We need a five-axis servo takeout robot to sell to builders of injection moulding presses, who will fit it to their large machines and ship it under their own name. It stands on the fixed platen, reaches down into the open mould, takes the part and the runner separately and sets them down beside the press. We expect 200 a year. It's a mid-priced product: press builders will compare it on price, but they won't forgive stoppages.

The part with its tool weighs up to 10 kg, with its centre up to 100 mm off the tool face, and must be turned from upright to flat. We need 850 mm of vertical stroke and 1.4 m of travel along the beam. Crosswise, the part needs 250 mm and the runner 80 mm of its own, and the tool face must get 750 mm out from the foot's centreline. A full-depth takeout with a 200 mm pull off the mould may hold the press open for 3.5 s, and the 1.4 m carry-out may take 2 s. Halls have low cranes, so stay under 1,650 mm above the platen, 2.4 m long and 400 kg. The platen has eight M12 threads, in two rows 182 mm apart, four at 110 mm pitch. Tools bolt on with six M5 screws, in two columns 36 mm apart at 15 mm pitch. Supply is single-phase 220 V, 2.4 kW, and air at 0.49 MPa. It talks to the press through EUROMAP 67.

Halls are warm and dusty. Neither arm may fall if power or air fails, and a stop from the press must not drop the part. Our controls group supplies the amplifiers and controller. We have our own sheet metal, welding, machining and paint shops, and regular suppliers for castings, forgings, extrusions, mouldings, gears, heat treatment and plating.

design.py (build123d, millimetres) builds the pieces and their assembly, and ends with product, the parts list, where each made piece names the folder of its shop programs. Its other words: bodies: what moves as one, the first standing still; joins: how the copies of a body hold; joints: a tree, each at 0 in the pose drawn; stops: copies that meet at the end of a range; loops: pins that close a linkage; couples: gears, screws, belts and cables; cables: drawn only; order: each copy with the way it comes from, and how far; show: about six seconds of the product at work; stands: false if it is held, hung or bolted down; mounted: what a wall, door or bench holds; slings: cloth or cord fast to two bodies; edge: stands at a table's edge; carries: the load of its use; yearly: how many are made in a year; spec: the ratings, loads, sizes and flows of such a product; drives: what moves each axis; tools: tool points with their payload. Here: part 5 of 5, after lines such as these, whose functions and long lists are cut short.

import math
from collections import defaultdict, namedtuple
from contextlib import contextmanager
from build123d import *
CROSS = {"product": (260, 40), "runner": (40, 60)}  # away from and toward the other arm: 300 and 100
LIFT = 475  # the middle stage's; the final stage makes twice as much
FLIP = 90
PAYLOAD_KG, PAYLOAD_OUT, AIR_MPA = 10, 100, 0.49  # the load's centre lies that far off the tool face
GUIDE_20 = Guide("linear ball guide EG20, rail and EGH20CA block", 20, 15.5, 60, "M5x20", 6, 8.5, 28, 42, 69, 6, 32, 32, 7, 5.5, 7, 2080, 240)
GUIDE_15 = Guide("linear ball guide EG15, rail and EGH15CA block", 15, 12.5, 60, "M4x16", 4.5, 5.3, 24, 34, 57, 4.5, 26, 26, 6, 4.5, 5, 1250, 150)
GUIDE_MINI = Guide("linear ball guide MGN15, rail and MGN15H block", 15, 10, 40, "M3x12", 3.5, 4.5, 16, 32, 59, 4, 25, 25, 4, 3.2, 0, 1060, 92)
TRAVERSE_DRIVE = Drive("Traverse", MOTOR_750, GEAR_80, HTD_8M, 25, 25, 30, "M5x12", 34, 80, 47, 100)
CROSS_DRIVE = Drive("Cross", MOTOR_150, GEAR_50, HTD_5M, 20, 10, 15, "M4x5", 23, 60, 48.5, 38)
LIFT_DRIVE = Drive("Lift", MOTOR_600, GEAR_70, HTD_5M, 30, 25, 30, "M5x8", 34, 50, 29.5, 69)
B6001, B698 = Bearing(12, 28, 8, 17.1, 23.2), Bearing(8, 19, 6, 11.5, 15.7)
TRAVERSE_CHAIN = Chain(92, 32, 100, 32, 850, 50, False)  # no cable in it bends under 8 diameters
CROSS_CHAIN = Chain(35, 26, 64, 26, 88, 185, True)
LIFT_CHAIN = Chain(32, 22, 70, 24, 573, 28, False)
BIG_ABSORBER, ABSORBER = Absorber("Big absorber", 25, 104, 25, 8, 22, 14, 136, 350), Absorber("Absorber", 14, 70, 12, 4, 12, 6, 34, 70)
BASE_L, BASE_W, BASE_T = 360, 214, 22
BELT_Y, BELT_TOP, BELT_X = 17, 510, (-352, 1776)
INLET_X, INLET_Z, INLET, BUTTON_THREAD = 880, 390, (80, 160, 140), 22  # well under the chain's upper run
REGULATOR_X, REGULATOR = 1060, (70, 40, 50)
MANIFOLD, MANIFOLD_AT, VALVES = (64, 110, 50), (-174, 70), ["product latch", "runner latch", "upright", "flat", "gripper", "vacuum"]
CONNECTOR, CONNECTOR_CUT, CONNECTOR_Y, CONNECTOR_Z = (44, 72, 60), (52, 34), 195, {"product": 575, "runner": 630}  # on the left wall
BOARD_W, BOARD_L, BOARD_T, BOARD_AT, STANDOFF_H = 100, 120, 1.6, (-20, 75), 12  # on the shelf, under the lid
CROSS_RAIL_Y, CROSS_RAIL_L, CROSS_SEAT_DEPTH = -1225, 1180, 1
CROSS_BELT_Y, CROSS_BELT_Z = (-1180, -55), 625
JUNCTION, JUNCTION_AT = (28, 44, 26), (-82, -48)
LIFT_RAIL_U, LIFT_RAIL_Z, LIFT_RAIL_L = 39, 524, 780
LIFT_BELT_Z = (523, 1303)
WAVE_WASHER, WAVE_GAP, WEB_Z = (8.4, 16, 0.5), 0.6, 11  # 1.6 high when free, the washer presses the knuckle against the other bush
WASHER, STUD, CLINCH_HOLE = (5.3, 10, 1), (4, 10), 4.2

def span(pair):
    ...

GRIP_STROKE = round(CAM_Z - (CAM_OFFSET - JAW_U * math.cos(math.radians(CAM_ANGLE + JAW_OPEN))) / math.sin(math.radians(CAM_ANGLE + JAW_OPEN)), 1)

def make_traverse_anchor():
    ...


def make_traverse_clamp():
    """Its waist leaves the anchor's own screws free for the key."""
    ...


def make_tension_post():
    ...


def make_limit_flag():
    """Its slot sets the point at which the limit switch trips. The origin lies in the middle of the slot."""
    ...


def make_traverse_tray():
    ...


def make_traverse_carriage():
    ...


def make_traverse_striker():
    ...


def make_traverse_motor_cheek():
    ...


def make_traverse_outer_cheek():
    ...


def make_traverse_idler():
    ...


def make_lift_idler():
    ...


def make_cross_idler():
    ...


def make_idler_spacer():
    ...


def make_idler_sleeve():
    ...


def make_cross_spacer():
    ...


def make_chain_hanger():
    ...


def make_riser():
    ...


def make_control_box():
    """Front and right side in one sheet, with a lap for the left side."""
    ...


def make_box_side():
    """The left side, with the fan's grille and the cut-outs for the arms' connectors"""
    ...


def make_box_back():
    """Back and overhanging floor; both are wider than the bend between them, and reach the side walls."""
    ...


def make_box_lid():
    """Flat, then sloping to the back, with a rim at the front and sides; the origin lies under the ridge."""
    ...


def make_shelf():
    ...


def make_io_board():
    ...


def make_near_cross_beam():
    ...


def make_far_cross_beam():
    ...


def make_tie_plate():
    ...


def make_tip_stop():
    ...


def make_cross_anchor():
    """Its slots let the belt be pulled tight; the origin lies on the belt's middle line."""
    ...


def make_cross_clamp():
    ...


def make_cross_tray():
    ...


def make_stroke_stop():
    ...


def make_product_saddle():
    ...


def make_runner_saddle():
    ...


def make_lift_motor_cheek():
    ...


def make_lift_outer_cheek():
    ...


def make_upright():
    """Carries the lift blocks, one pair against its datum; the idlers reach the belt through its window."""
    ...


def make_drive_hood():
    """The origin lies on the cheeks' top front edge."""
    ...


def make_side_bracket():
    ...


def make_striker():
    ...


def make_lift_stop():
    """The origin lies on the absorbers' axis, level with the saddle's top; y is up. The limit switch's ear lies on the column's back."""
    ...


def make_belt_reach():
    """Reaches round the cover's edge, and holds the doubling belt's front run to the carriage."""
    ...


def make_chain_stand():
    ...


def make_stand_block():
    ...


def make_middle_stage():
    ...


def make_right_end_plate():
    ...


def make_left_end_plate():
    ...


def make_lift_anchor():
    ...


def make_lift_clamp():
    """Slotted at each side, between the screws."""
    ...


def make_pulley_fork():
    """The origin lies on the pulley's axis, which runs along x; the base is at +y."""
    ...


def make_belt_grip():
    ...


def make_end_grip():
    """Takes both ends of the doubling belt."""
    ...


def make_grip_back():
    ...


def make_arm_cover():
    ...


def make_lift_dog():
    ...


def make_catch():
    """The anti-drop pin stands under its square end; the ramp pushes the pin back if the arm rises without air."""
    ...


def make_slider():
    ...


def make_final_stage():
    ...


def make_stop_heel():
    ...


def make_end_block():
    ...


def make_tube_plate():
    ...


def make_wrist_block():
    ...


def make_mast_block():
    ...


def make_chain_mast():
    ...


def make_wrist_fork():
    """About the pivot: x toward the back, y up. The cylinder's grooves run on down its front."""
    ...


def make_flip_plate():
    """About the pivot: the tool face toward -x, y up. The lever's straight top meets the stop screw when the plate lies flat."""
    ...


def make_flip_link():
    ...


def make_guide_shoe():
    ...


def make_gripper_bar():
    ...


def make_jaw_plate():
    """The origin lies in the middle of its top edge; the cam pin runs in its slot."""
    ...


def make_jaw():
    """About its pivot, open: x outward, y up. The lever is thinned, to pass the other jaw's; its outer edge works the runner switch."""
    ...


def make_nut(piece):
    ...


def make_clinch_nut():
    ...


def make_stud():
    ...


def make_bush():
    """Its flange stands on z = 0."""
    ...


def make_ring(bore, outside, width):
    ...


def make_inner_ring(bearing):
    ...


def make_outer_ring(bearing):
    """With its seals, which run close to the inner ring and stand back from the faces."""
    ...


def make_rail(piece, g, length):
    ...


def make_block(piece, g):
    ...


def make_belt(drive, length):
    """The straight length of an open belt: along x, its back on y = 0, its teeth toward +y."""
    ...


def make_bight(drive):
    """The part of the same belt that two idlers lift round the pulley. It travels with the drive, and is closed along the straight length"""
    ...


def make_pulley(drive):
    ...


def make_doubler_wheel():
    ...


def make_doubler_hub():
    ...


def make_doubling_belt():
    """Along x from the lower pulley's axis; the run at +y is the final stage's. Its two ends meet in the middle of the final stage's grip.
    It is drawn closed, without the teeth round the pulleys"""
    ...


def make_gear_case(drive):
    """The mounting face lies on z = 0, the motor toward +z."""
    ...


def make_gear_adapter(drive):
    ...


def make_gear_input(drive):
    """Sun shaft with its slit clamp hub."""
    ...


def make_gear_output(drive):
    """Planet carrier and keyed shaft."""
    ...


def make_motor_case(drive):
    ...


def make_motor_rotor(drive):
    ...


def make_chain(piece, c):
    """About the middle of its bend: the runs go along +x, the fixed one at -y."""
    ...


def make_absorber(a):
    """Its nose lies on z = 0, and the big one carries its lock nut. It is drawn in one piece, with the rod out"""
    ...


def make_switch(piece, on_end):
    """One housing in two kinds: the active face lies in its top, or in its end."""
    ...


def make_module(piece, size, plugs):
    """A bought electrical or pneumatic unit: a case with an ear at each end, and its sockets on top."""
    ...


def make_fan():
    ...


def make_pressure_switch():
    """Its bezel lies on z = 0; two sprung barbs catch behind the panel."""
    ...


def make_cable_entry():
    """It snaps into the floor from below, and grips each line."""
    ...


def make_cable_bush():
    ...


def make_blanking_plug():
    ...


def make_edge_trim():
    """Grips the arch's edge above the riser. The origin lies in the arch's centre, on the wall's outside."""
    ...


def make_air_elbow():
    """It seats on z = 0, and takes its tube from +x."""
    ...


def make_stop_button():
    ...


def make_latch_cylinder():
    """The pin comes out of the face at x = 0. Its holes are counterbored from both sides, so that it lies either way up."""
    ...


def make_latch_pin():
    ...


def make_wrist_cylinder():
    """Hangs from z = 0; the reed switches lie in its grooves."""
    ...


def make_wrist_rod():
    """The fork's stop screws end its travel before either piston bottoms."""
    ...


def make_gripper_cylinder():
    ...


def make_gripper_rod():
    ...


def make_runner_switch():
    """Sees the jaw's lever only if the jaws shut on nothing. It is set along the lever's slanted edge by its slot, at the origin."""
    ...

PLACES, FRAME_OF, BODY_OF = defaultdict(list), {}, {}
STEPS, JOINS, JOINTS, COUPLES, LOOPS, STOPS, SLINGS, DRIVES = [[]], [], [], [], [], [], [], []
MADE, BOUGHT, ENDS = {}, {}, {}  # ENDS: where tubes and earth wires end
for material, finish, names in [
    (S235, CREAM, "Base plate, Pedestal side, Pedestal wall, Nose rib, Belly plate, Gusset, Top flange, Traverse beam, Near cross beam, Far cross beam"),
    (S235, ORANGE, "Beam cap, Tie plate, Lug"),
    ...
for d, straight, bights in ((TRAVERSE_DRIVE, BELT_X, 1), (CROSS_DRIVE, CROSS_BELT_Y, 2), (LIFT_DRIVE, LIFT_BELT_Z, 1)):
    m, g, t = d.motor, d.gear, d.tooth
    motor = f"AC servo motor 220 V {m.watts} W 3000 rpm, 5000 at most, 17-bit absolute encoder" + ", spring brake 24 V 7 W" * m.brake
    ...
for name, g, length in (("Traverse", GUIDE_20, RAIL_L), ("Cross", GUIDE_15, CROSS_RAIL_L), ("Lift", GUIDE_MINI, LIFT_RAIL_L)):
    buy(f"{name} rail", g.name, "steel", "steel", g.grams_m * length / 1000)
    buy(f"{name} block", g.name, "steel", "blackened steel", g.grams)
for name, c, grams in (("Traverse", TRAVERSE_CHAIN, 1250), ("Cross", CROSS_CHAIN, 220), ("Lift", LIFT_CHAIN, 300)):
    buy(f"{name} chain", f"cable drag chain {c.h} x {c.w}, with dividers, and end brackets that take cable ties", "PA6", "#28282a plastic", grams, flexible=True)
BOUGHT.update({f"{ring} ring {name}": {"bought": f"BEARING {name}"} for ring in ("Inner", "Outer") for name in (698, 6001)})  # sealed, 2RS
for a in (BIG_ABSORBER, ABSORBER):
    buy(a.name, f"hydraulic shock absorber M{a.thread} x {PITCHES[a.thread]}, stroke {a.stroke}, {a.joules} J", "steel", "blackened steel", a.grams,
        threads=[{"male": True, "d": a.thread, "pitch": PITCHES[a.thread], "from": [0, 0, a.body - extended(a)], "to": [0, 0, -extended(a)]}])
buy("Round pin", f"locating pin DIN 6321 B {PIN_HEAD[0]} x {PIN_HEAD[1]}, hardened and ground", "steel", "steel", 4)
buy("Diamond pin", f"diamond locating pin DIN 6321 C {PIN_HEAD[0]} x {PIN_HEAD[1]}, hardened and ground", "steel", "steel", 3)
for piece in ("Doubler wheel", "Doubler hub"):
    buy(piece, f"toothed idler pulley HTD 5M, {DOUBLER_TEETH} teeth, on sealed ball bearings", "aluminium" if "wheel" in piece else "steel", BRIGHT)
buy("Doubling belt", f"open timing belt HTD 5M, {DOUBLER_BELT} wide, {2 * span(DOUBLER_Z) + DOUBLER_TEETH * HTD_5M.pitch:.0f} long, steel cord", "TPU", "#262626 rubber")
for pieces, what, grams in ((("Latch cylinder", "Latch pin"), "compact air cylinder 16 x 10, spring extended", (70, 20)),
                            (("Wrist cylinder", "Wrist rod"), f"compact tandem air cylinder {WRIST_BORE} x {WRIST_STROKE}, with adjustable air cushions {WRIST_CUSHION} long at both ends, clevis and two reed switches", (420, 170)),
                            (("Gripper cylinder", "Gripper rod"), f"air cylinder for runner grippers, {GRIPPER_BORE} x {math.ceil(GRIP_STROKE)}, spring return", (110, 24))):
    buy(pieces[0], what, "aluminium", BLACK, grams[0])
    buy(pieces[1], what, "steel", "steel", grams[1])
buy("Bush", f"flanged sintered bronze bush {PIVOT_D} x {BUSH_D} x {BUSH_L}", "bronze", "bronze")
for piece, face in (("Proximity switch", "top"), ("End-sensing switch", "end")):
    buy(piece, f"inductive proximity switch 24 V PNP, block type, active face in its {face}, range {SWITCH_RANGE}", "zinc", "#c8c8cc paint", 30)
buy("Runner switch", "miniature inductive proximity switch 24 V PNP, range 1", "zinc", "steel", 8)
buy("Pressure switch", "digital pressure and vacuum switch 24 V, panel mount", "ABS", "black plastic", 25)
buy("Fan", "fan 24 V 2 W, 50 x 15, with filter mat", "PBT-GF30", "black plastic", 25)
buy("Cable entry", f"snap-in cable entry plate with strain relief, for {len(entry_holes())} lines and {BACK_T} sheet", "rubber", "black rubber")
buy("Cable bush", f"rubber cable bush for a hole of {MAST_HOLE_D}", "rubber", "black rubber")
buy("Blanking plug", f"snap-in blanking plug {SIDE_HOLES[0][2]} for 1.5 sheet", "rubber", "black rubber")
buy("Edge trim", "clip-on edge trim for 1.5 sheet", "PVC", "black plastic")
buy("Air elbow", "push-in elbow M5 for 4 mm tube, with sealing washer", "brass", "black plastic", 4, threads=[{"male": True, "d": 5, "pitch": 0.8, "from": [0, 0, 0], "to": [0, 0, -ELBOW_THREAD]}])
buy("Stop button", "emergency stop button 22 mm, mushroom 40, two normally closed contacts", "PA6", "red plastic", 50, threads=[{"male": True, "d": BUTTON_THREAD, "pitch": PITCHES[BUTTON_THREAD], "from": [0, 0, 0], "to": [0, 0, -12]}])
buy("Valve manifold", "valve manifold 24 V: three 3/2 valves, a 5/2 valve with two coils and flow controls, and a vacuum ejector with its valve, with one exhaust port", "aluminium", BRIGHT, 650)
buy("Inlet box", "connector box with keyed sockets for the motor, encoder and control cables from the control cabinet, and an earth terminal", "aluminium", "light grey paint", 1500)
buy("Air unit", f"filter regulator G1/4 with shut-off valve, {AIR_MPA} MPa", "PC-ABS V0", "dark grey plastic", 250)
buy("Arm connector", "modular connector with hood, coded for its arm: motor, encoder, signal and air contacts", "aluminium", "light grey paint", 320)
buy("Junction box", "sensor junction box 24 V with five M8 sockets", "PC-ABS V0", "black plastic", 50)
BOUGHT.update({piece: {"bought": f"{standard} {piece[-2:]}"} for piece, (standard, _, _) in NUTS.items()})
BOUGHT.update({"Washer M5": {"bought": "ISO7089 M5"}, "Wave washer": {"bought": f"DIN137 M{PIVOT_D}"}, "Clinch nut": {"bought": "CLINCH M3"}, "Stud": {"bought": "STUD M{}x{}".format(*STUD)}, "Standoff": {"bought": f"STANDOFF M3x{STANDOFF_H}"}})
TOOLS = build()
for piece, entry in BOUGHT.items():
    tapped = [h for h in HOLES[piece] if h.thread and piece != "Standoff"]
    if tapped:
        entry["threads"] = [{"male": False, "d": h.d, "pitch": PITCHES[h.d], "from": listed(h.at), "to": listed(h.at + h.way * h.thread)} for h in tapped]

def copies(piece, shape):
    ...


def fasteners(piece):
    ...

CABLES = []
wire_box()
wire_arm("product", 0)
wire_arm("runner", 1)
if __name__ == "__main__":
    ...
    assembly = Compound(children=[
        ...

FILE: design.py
        *copies("Big absorber", make_absorber(BIG_ABSORBER)),  # Big absorber
        *copies("Limit flag", make_limit_flag()),  # Limit flag
        *copies("Traverse tray", make_traverse_tray()),  # Traverse tray
        *copies("Inlet box", make_module("Inlet box", INLET, 3)),  # Inlet box
        *copies("Stop button", make_stop_button()),  # Stop button
        *copies("Washer M5", make_ring(*WASHER)),  # Washer M5
        *copies("Air unit", make_module("Air unit", REGULATOR, 1)),  # Air unit
        *copies("Traverse block", make_block("Traverse block", GUIDE_20)),  # Traverse block
        *copies("Traverse carriage", make_traverse_carriage()),  # Traverse carriage
        *copies("Traverse striker", make_traverse_striker()),  # Traverse striker
        *copies("Proximity switch", make_switch("Proximity switch", False)),  # Proximity switch
        *copies("End-sensing switch", make_switch("End-sensing switch", True)),  # End-sensing switch
        *copies("Traverse motor cheek", make_traverse_motor_cheek()),  # Traverse motor cheek
        *copies("Traverse gear case", make_gear_case(TRAVERSE_DRIVE)),  # Traverse gear case
        *copies("Traverse gear adapter", make_gear_adapter(TRAVERSE_DRIVE)),  # Traverse gear adapter
        *copies("Traverse gear input", make_gear_input(TRAVERSE_DRIVE)),  # Traverse gear input
        *copies("Traverse gear output", make_gear_output(TRAVERSE_DRIVE)),  # Traverse gear output
        *copies("Traverse pulley", make_pulley(TRAVERSE_DRIVE)),  # Traverse pulley
        *copies("Traverse motor", make_motor_case(TRAVERSE_DRIVE)),  # Traverse motor
        *copies("Traverse rotor", make_motor_rotor(TRAVERSE_DRIVE)),  # Traverse rotor
        *copies("Traverse outer cheek", make_traverse_outer_cheek()),  # Traverse outer cheek
        *copies("Traverse idler", make_traverse_idler()),  # Traverse idler

        *copies("Inner ring 6001", make_inner_ring(B6001)),  # Inner ring 6001
        *copies("Outer ring 6001", make_outer_ring(B6001)),  # Outer ring 6001
        *copies("Idler sleeve", make_idler_sleeve()),  # Idler sleeve
        *copies("Idler spacer", make_idler_spacer()),  # Idler spacer
        *copies("Traverse anchor", make_traverse_anchor()),  # Traverse anchor
        *copies("Tension post", make_tension_post()),  # Tension post
        *copies("Nut M6", make_nut("Nut M6")),  # Nut M6
        *copies("Traverse belt", make_belt(TRAVERSE_DRIVE, span(BELT_X))),  # Traverse belt
        *copies("Traverse belt bight", make_bight(TRAVERSE_DRIVE)),  # Traverse belt bight
        *copies("Traverse clamp", make_traverse_clamp()),  # Traverse clamp
        *copies("Chain hanger", make_chain_hanger()),  # Chain hanger
        *copies("Traverse chain", make_chain("Traverse chain", TRAVERSE_CHAIN)),  # Traverse chain
        *copies("Lock nut M4", make_nut("Lock nut M4")),  # Lock nut M4
        *copies("Riser", make_riser()),  # Riser
        *copies("Near cross beam", make_near_cross_beam()),  # Near cross beam
        *copies("Cross rail", make_rail("Cross rail", GUIDE_15, CROSS_RAIL_L)),  # Cross rail
        *copies("Far cross beam", make_far_cross_beam()),  # Far cross beam
        *copies("Cross block", make_block("Cross block", GUIDE_15)),  # Cross block
        *copies("Tie plate", make_tie_plate()),  # Tie plate
        *copies("Tip stop", make_tip_stop()),  # Tip stop
        *copies("Absorber", make_absorber(ABSORBER)),  # Absorber
        *copies("Cross anchor", make_cross_anchor()),  # Cross anchor
        *copies("Cross belt", make_belt(CROSS_DRIVE, span(CROSS_BELT_Y))),  # Cross belt
        *copies("Cross clamp", make_cross_clamp()),  # Cross clamp
        *copies("Stroke stop", make_stroke_stop()),  # Stroke stop
        *copies("Product saddle", make_product_saddle()),  # Product saddle
        *copies("Side bracket", make_side_bracket()),  # Side bracket
        *copies("Striker", make_striker()),  # Striker
        *copies("Belt reach", make_belt_reach()),  # Belt reach
        *copies("Cross gear case", make_gear_case(CROSS_DRIVE)),  # Cross gear case
        *copies("Cross gear adapter", make_gear_adapter(CROSS_DRIVE)),  # Cross gear adapter
        *copies("Cross gear input", make_gear_input(CROSS_DRIVE)),  # Cross gear input
        *copies("Cross gear output", make_gear_output(CROSS_DRIVE)),  # Cross gear output
        *copies("Cross pulley", make_pulley(CROSS_DRIVE)),  # Cross pulley
        *copies("Cross motor", make_motor_case(CROSS_DRIVE)),  # Cross motor
        *copies("Cross rotor", make_motor_rotor(CROSS_DRIVE)),  # Cross rotor
        *copies("Cross idler", make_cross_idler()),  # Cross idler
        *copies("Inner ring 698", make_inner_ring(B698)),  # Inner ring 698
        *copies("Outer ring 698", make_outer_ring(B698)),  # Outer ring 698
        *copies("Cross spacer", make_cross_spacer()),  # Cross spacer
        *copies("Cross belt bight", make_bight(CROSS_DRIVE)),  # Cross belt bight
        *copies("Lift motor cheek", make_lift_motor_cheek()),  # Lift motor cheek
        *copies("Lift gear case", make_gear_case(LIFT_DRIVE)),  # Lift gear case
        *copies("Lift gear adapter", make_gear_adapter(LIFT_DRIVE)),  # Lift gear adapter
        *copies("Lift gear input", make_gear_input(LIFT_DRIVE)),  # Lift gear input
        *copies("Lift gear output", make_gear_output(LIFT_DRIVE)),  # Lift gear output
        *copies("Lift pulley", make_pulley(LIFT_DRIVE)),  # Lift pulley
        *copies("Lift motor", make_motor_case(LIFT_DRIVE)),  # Lift motor
        *copies("Lift rotor", make_motor_rotor(LIFT_DRIVE)),  # Lift rotor
        *copies("Lift outer cheek", make_lift_outer_cheek()),  # Lift outer cheek
        *copies("Lift idler", make_lift_idler()),  # Lift idler
        *copies("Upright", make_upright()),  # Upright
        *copies("Lift block", make_block("Lift block", GUIDE_MINI)),  # Lift block
        *copies("Latch cylinder", make_latch_cylinder()),  # Latch cylinder
        *copies("Latch pin", make_latch_pin()),  # Latch pin
        *copies("Air elbow", make_air_elbow()),  # Air elbow
        *copies("Middle stage", make_middle_stage()),  # Middle stage
        *copies("Lift rail", make_rail("Lift rail", GUIDE_MINI, LIFT_RAIL_L)),  # Lift rail
        *copies("Lift dog", make_lift_dog()),  # Lift dog
        *copies("Lift stop", make_lift_stop()),  # Lift stop
        *copies("Junction box", make_module("Junction box", JUNCTION, 5)),  # Junction box
        *copies("Catch", make_catch()),  # Catch
        *copies("Slider", make_slider()),  # Slider
        *copies("Final stage", make_final_stage()),  # Final stage
        *copies("Stop heel", make_stop_heel()),  # Stop heel
        *copies("Lift anchor", make_lift_anchor()),  # Lift anchor
        *copies("Pulley fork", make_pulley_fork()),  # Pulley fork
        *copies("Doubler wheel", make_doubler_wheel()),  # Doubler wheel
        *copies("Doubler hub", make_doubler_hub()),  # Doubler hub
        *copies("Left end plate", make_left_end_plate()),  # Left end plate
        *copies("Right end plate", make_right_end_plate()),  # Right end plate
        *copies("Nut M5", make_nut("Nut M5")),  # Nut M5
        *copies("Thin nut M4", make_nut("Thin nut M4")),  # Thin nut M4
        *copies("Lift belt", make_belt(LIFT_DRIVE, span(LIFT_BELT_Z))),  # Lift belt
        *copies("Lift belt bight", make_bight(LIFT_DRIVE)),  # Lift belt bight
        *copies("Lift clamp", make_lift_clamp()),  # Lift clamp
        *copies("Belt grip", make_belt_grip()),  # Belt grip
        *copies("End grip", make_end_grip()),  # End grip
        *copies("Doubling belt", make_doubling_belt()),  # Doubling belt
        *copies("Grip back", make_grip_back()),  # Grip back
        *copies("Arm cover", make_arm_cover()),  # Arm cover
        *copies("Drive hood", make_drive_hood()),  # Drive hood
        *copies("Mast block", make_mast_block()),  # Mast block
        *copies("Cable bush", make_cable_bush()),  # Cable bush
        *copies("Chain mast", make_chain_mast()),  # Chain mast
        *copies("Stand block", make_stand_block()),  # Stand block
        *copies("Chain stand", make_chain_stand()),  # Chain stand
        *copies("Lift chain", make_chain("Lift chain", LIFT_CHAIN)),  # Lift chain
        *copies("End block", make_end_block()),  # End block
        *copies("Wrist cylinder", make_wrist_cylinder()),  # Wrist cylinder
        *copies("Wrist rod", make_wrist_rod()),  # Wrist rod
        *copies("Flip link", make_flip_link()),  # Flip link
        *copies("Guide shoe", make_guide_shoe()),  # Guide shoe
        *copies("Flip plate", make_flip_plate()),  # Flip plate
        *copies("Tube plate", make_tube_plate()),  # Tube plate
        *copies("Wrist block", make_wrist_block()),  # Wrist block
        *copies("Wrist fork", make_wrist_fork()),  # Wrist fork
        *copies("Thin nut M5", make_nut("Thin nut M5")),  # Thin nut M5
        *copies("Wave washer", make_ring(*WAVE_WASHER)),  # Wave washer
        *copies("Bush", make_bush()),  # Bush
        *copies("Runner saddle", make_runner_saddle()),  # Runner saddle
        *copies("Gripper bar", make_gripper_bar()),  # Gripper bar
        *copies("Gripper cylinder", make_gripper_cylinder()),  # Gripper cylinder
        *copies("Gripper rod", make_gripper_rod()),  # Gripper rod
        *copies("Jaw", make_jaw()),  # Jaw
        *copies("Jaw plate", make_jaw_plate()),  # Jaw plate
        *copies("Runner switch", make_runner_switch()),  # Runner switch
        *copies("Cross tray", make_cross_tray()),  # Cross tray
        *copies("Cross chain", make_chain("Cross chain", CROSS_CHAIN)),  # Cross chain
        *copies("Shelf", make_shelf()),  # Shelf
        *copies("Control box", make_control_box()),  # Control box
        *copies("Box side", make_box_side()),  # Box side
        *copies("Clinch nut", make_clinch_nut()),  # Clinch nut
        *copies("Stud", make_stud()),  # Stud
        *copies("Fan", make_fan()),  # Fan
        *copies("Nut M3", make_nut("Nut M3")),  # Nut M3
        *copies("Blanking plug", make_blanking_plug()),  # Blanking plug
        *copies("Edge trim", make_edge_trim()),  # Edge trim
        *copies("Arm connector", make_module("Arm connector", CONNECTOR, 1)),  # Arm connector
        *copies("Pressure switch", make_pressure_switch()),  # Pressure switch
        *copies("Box back", make_box_back()),  # Box back
        *copies("Cable entry", make_cable_entry()),  # Cable entry
        *copies("Standoff", make_ring(3, CLINCH_HOLE, STANDOFF_H)),  # Standoff
        *copies("IO board", make_io_board()),  # IO board
        *copies("Valve manifold", make_module("Valve manifold", MANIFOLD, len(VALVES))),  # Valve manifold
        *copies("Box lid", make_box_lid()),  # Box lid
        *fasteners("Button screw M3x6 with lock washer"),  # Button screw M3x6 with lock washer
        *fasteners("Button screw M3x8"),  # Button screw M3x8
        *fasteners("Button screw M3x8 with lock washer"),  # Button screw M3x8 with lock washer
        *fasteners("Button screw M3x20"),  # Button screw M3x20
        *fasteners("Button screw M4x8 with lock washer"),  # Button screw M4x8 with lock washer
        *fasteners("Button screw M4x10"),  # Button screw M4x10
        *fasteners("Button screw M4x10 with lock washer"),  # Button screw M4x10 with lock washer
        *fasteners("Button screw M4x20"),  # Button screw M4x20
        *fasteners("Button screw M5x10 with lock washer"),  # Button screw M5x10 with lock washer
        *fasteners("Button screw M5x12"),  # Button screw M5x12
        *fasteners("Button screw M8x20"),  # Button screw M8x20
        *fasteners("Cap screw M3x6"),  # Cap screw M3x6
        *fasteners("Cap screw M3x10"),  # Cap screw M3x10
        *fasteners("Cap screw M3x12"),  # Cap screw M3x12
        *fasteners("Cap screw M3x16"),  # Cap screw M3x16
        *fasteners("Cap screw M3x20"),  # Cap screw M3x20
        *fasteners("Cap screw M4x8 with lock washer"),  # Cap screw M4x8 with lock washer
        *fasteners("Cap screw M4x10 with lock washer"),  # Cap screw M4x10 with lock washer
        *fasteners("Cap screw M4x12"),  # Cap screw M4x12
        *fasteners("Cap screw M4x14"),  # Cap screw M4x14
        *fasteners("Cap screw M4x16"),  # Cap screw M4x16
        *fasteners("Cap screw M4x20"),  # Cap screw M4x20
        *fasteners("Cap screw M4x25"),  # Cap screw M4x25
        *fasteners("Cap screw M4x30"),  # Cap screw M4x30
        *fasteners("Cap screw M5x10"),  # Cap screw M5x10
        *fasteners("Cap screw M5x10 with lock washer"),  # Cap screw M5x10 with lock washer
        *fasteners("Cap screw M5x12"),  # Cap screw M5x12
        *fasteners("Cap screw M5x14"),  # Cap screw M5x14
        *fasteners("Cap screw M5x16"),  # Cap screw M5x16
        *fasteners("Cap screw M5x20"),  # Cap screw M5x20
        *fasteners("Cap screw M5x25"),  # Cap screw M5x25
        *fasteners("Cap screw M5x30"),  # Cap screw M5x30
        *fasteners("Cap screw M5x40"),  # Cap screw M5x40
        *fasteners("Cap screw M5x45"),  # Cap screw M5x45
        *fasteners("Cap screw M5x50"),  # Cap screw M5x50
        *fasteners("Cap screw M5x120"),  # Cap screw M5x120
        *fasteners("Cap screw M6x16"),  # Cap screw M6x16
        *fasteners("Cap screw M6x20"),  # Cap screw M6x20
        *fasteners("Cap screw M6x25"),  # Cap screw M6x25
        *fasteners("Cap screw M8x25"),  # Cap screw M8x25
        *fasteners("Cap screw M8x30"),  # Cap screw M8x30
        *fasteners("Cap screw M8x45"),  # Cap screw M8x45
        *fasteners("Cap screw M8x65"),  # Cap screw M8x65
        *fasteners("Dowel 3x24"),  # Dowel 3x24
        *fasteners("Dowel 4x24"),  # Dowel 4x24
        *fasteners("Dowel 5x26"),  # Dowel 5x26
        *fasteners("Dowel 5x35"),  # Dowel 5x35
        *fasteners("Dowel 6x32"),  # Dowel 6x32
        *fasteners("Dowel 8x45"),  # Dowel 8x45
        *fasteners("Set screw M4x5"),  # Set screw M4x5
        *fasteners("Set screw M5x8"),  # Set screw M5x8
        *fasteners("Set screw M5x12"),  # Set screw M5x12
        *fasteners("Set screw M5x16"),  # Set screw M5x16
        *fasteners("Set screw M6x35"),  # Set screw M6x35
        *fasteners("Sunk screw M4x16"),  # Sunk screw M4x16
        *fasteners("Sunk screw M5x14"),  # Sunk screw M5x14
        *fasteners("Sunk screw M5x20"),  # Sunk screw M5x20
        *fasteners("Sunk screw M5x25"),  # Sunk screw M5x25
        *fasteners("Sunk screw M5x35"),  # Sunk screw M5x35
    ])

product = {
    "name": "Five-axis servo",
    "yearly": 200,
    "pieces": {**MADE, **BOUGHT},
    "bodies": {body: [copy for copy, on in BODY_OF.items() if on == body] for body in dict.fromkeys(BODY_OF.values())},
    "joins": JOINS,
    "joints": JOINTS,
    "couples": COUPLES,
    "loops": LOOPS,
    "stops": STOPS,
    "slings": SLINGS,
    "drives": DRIVES,
    "tools": TOOLS,
    "cables": CABLES,
    "order": STEPS[0],
    "carries": [{"on": ["Flip plate-1"], "newtons": round(9.81 * PAYLOAD_KG)}],
    "stands": False,  # eight M12 bolts hold it on the press
    "mounted": ["Base plate-1"],
    "edge": [0, -1, BASE_W / 2],  # it stands on the press's platen; the arms reach down in front of it
    "show": [
        {"move": {"product lift": LIFT, "runner lift": LIFT}, "seconds": 0.97},
        {"move": {"product cross": -200, "runner cross": -CROSS["runner"][0]}, "seconds": 0.45},
        {"move": {"gripper": GRIP_STROKE}, "seconds": 0.1},
        {"move": {"product cross": 0, "runner cross": 40}, "seconds": 0.45},
        {"move": {"product lift": 0, "runner lift": 0}, "seconds": 0.97},
        {"move": {"traverse": 1500, "wrist": FLIP}, "seconds": 1.8},
        {"move": {"product lift": 400, "gripper": 0}, "seconds": 1},
    ],
    "spec": {
        "grams": 340000,
        "size": [2195, None, 1400],
        "volts": 220,
        "watts": 2400,
    },
}
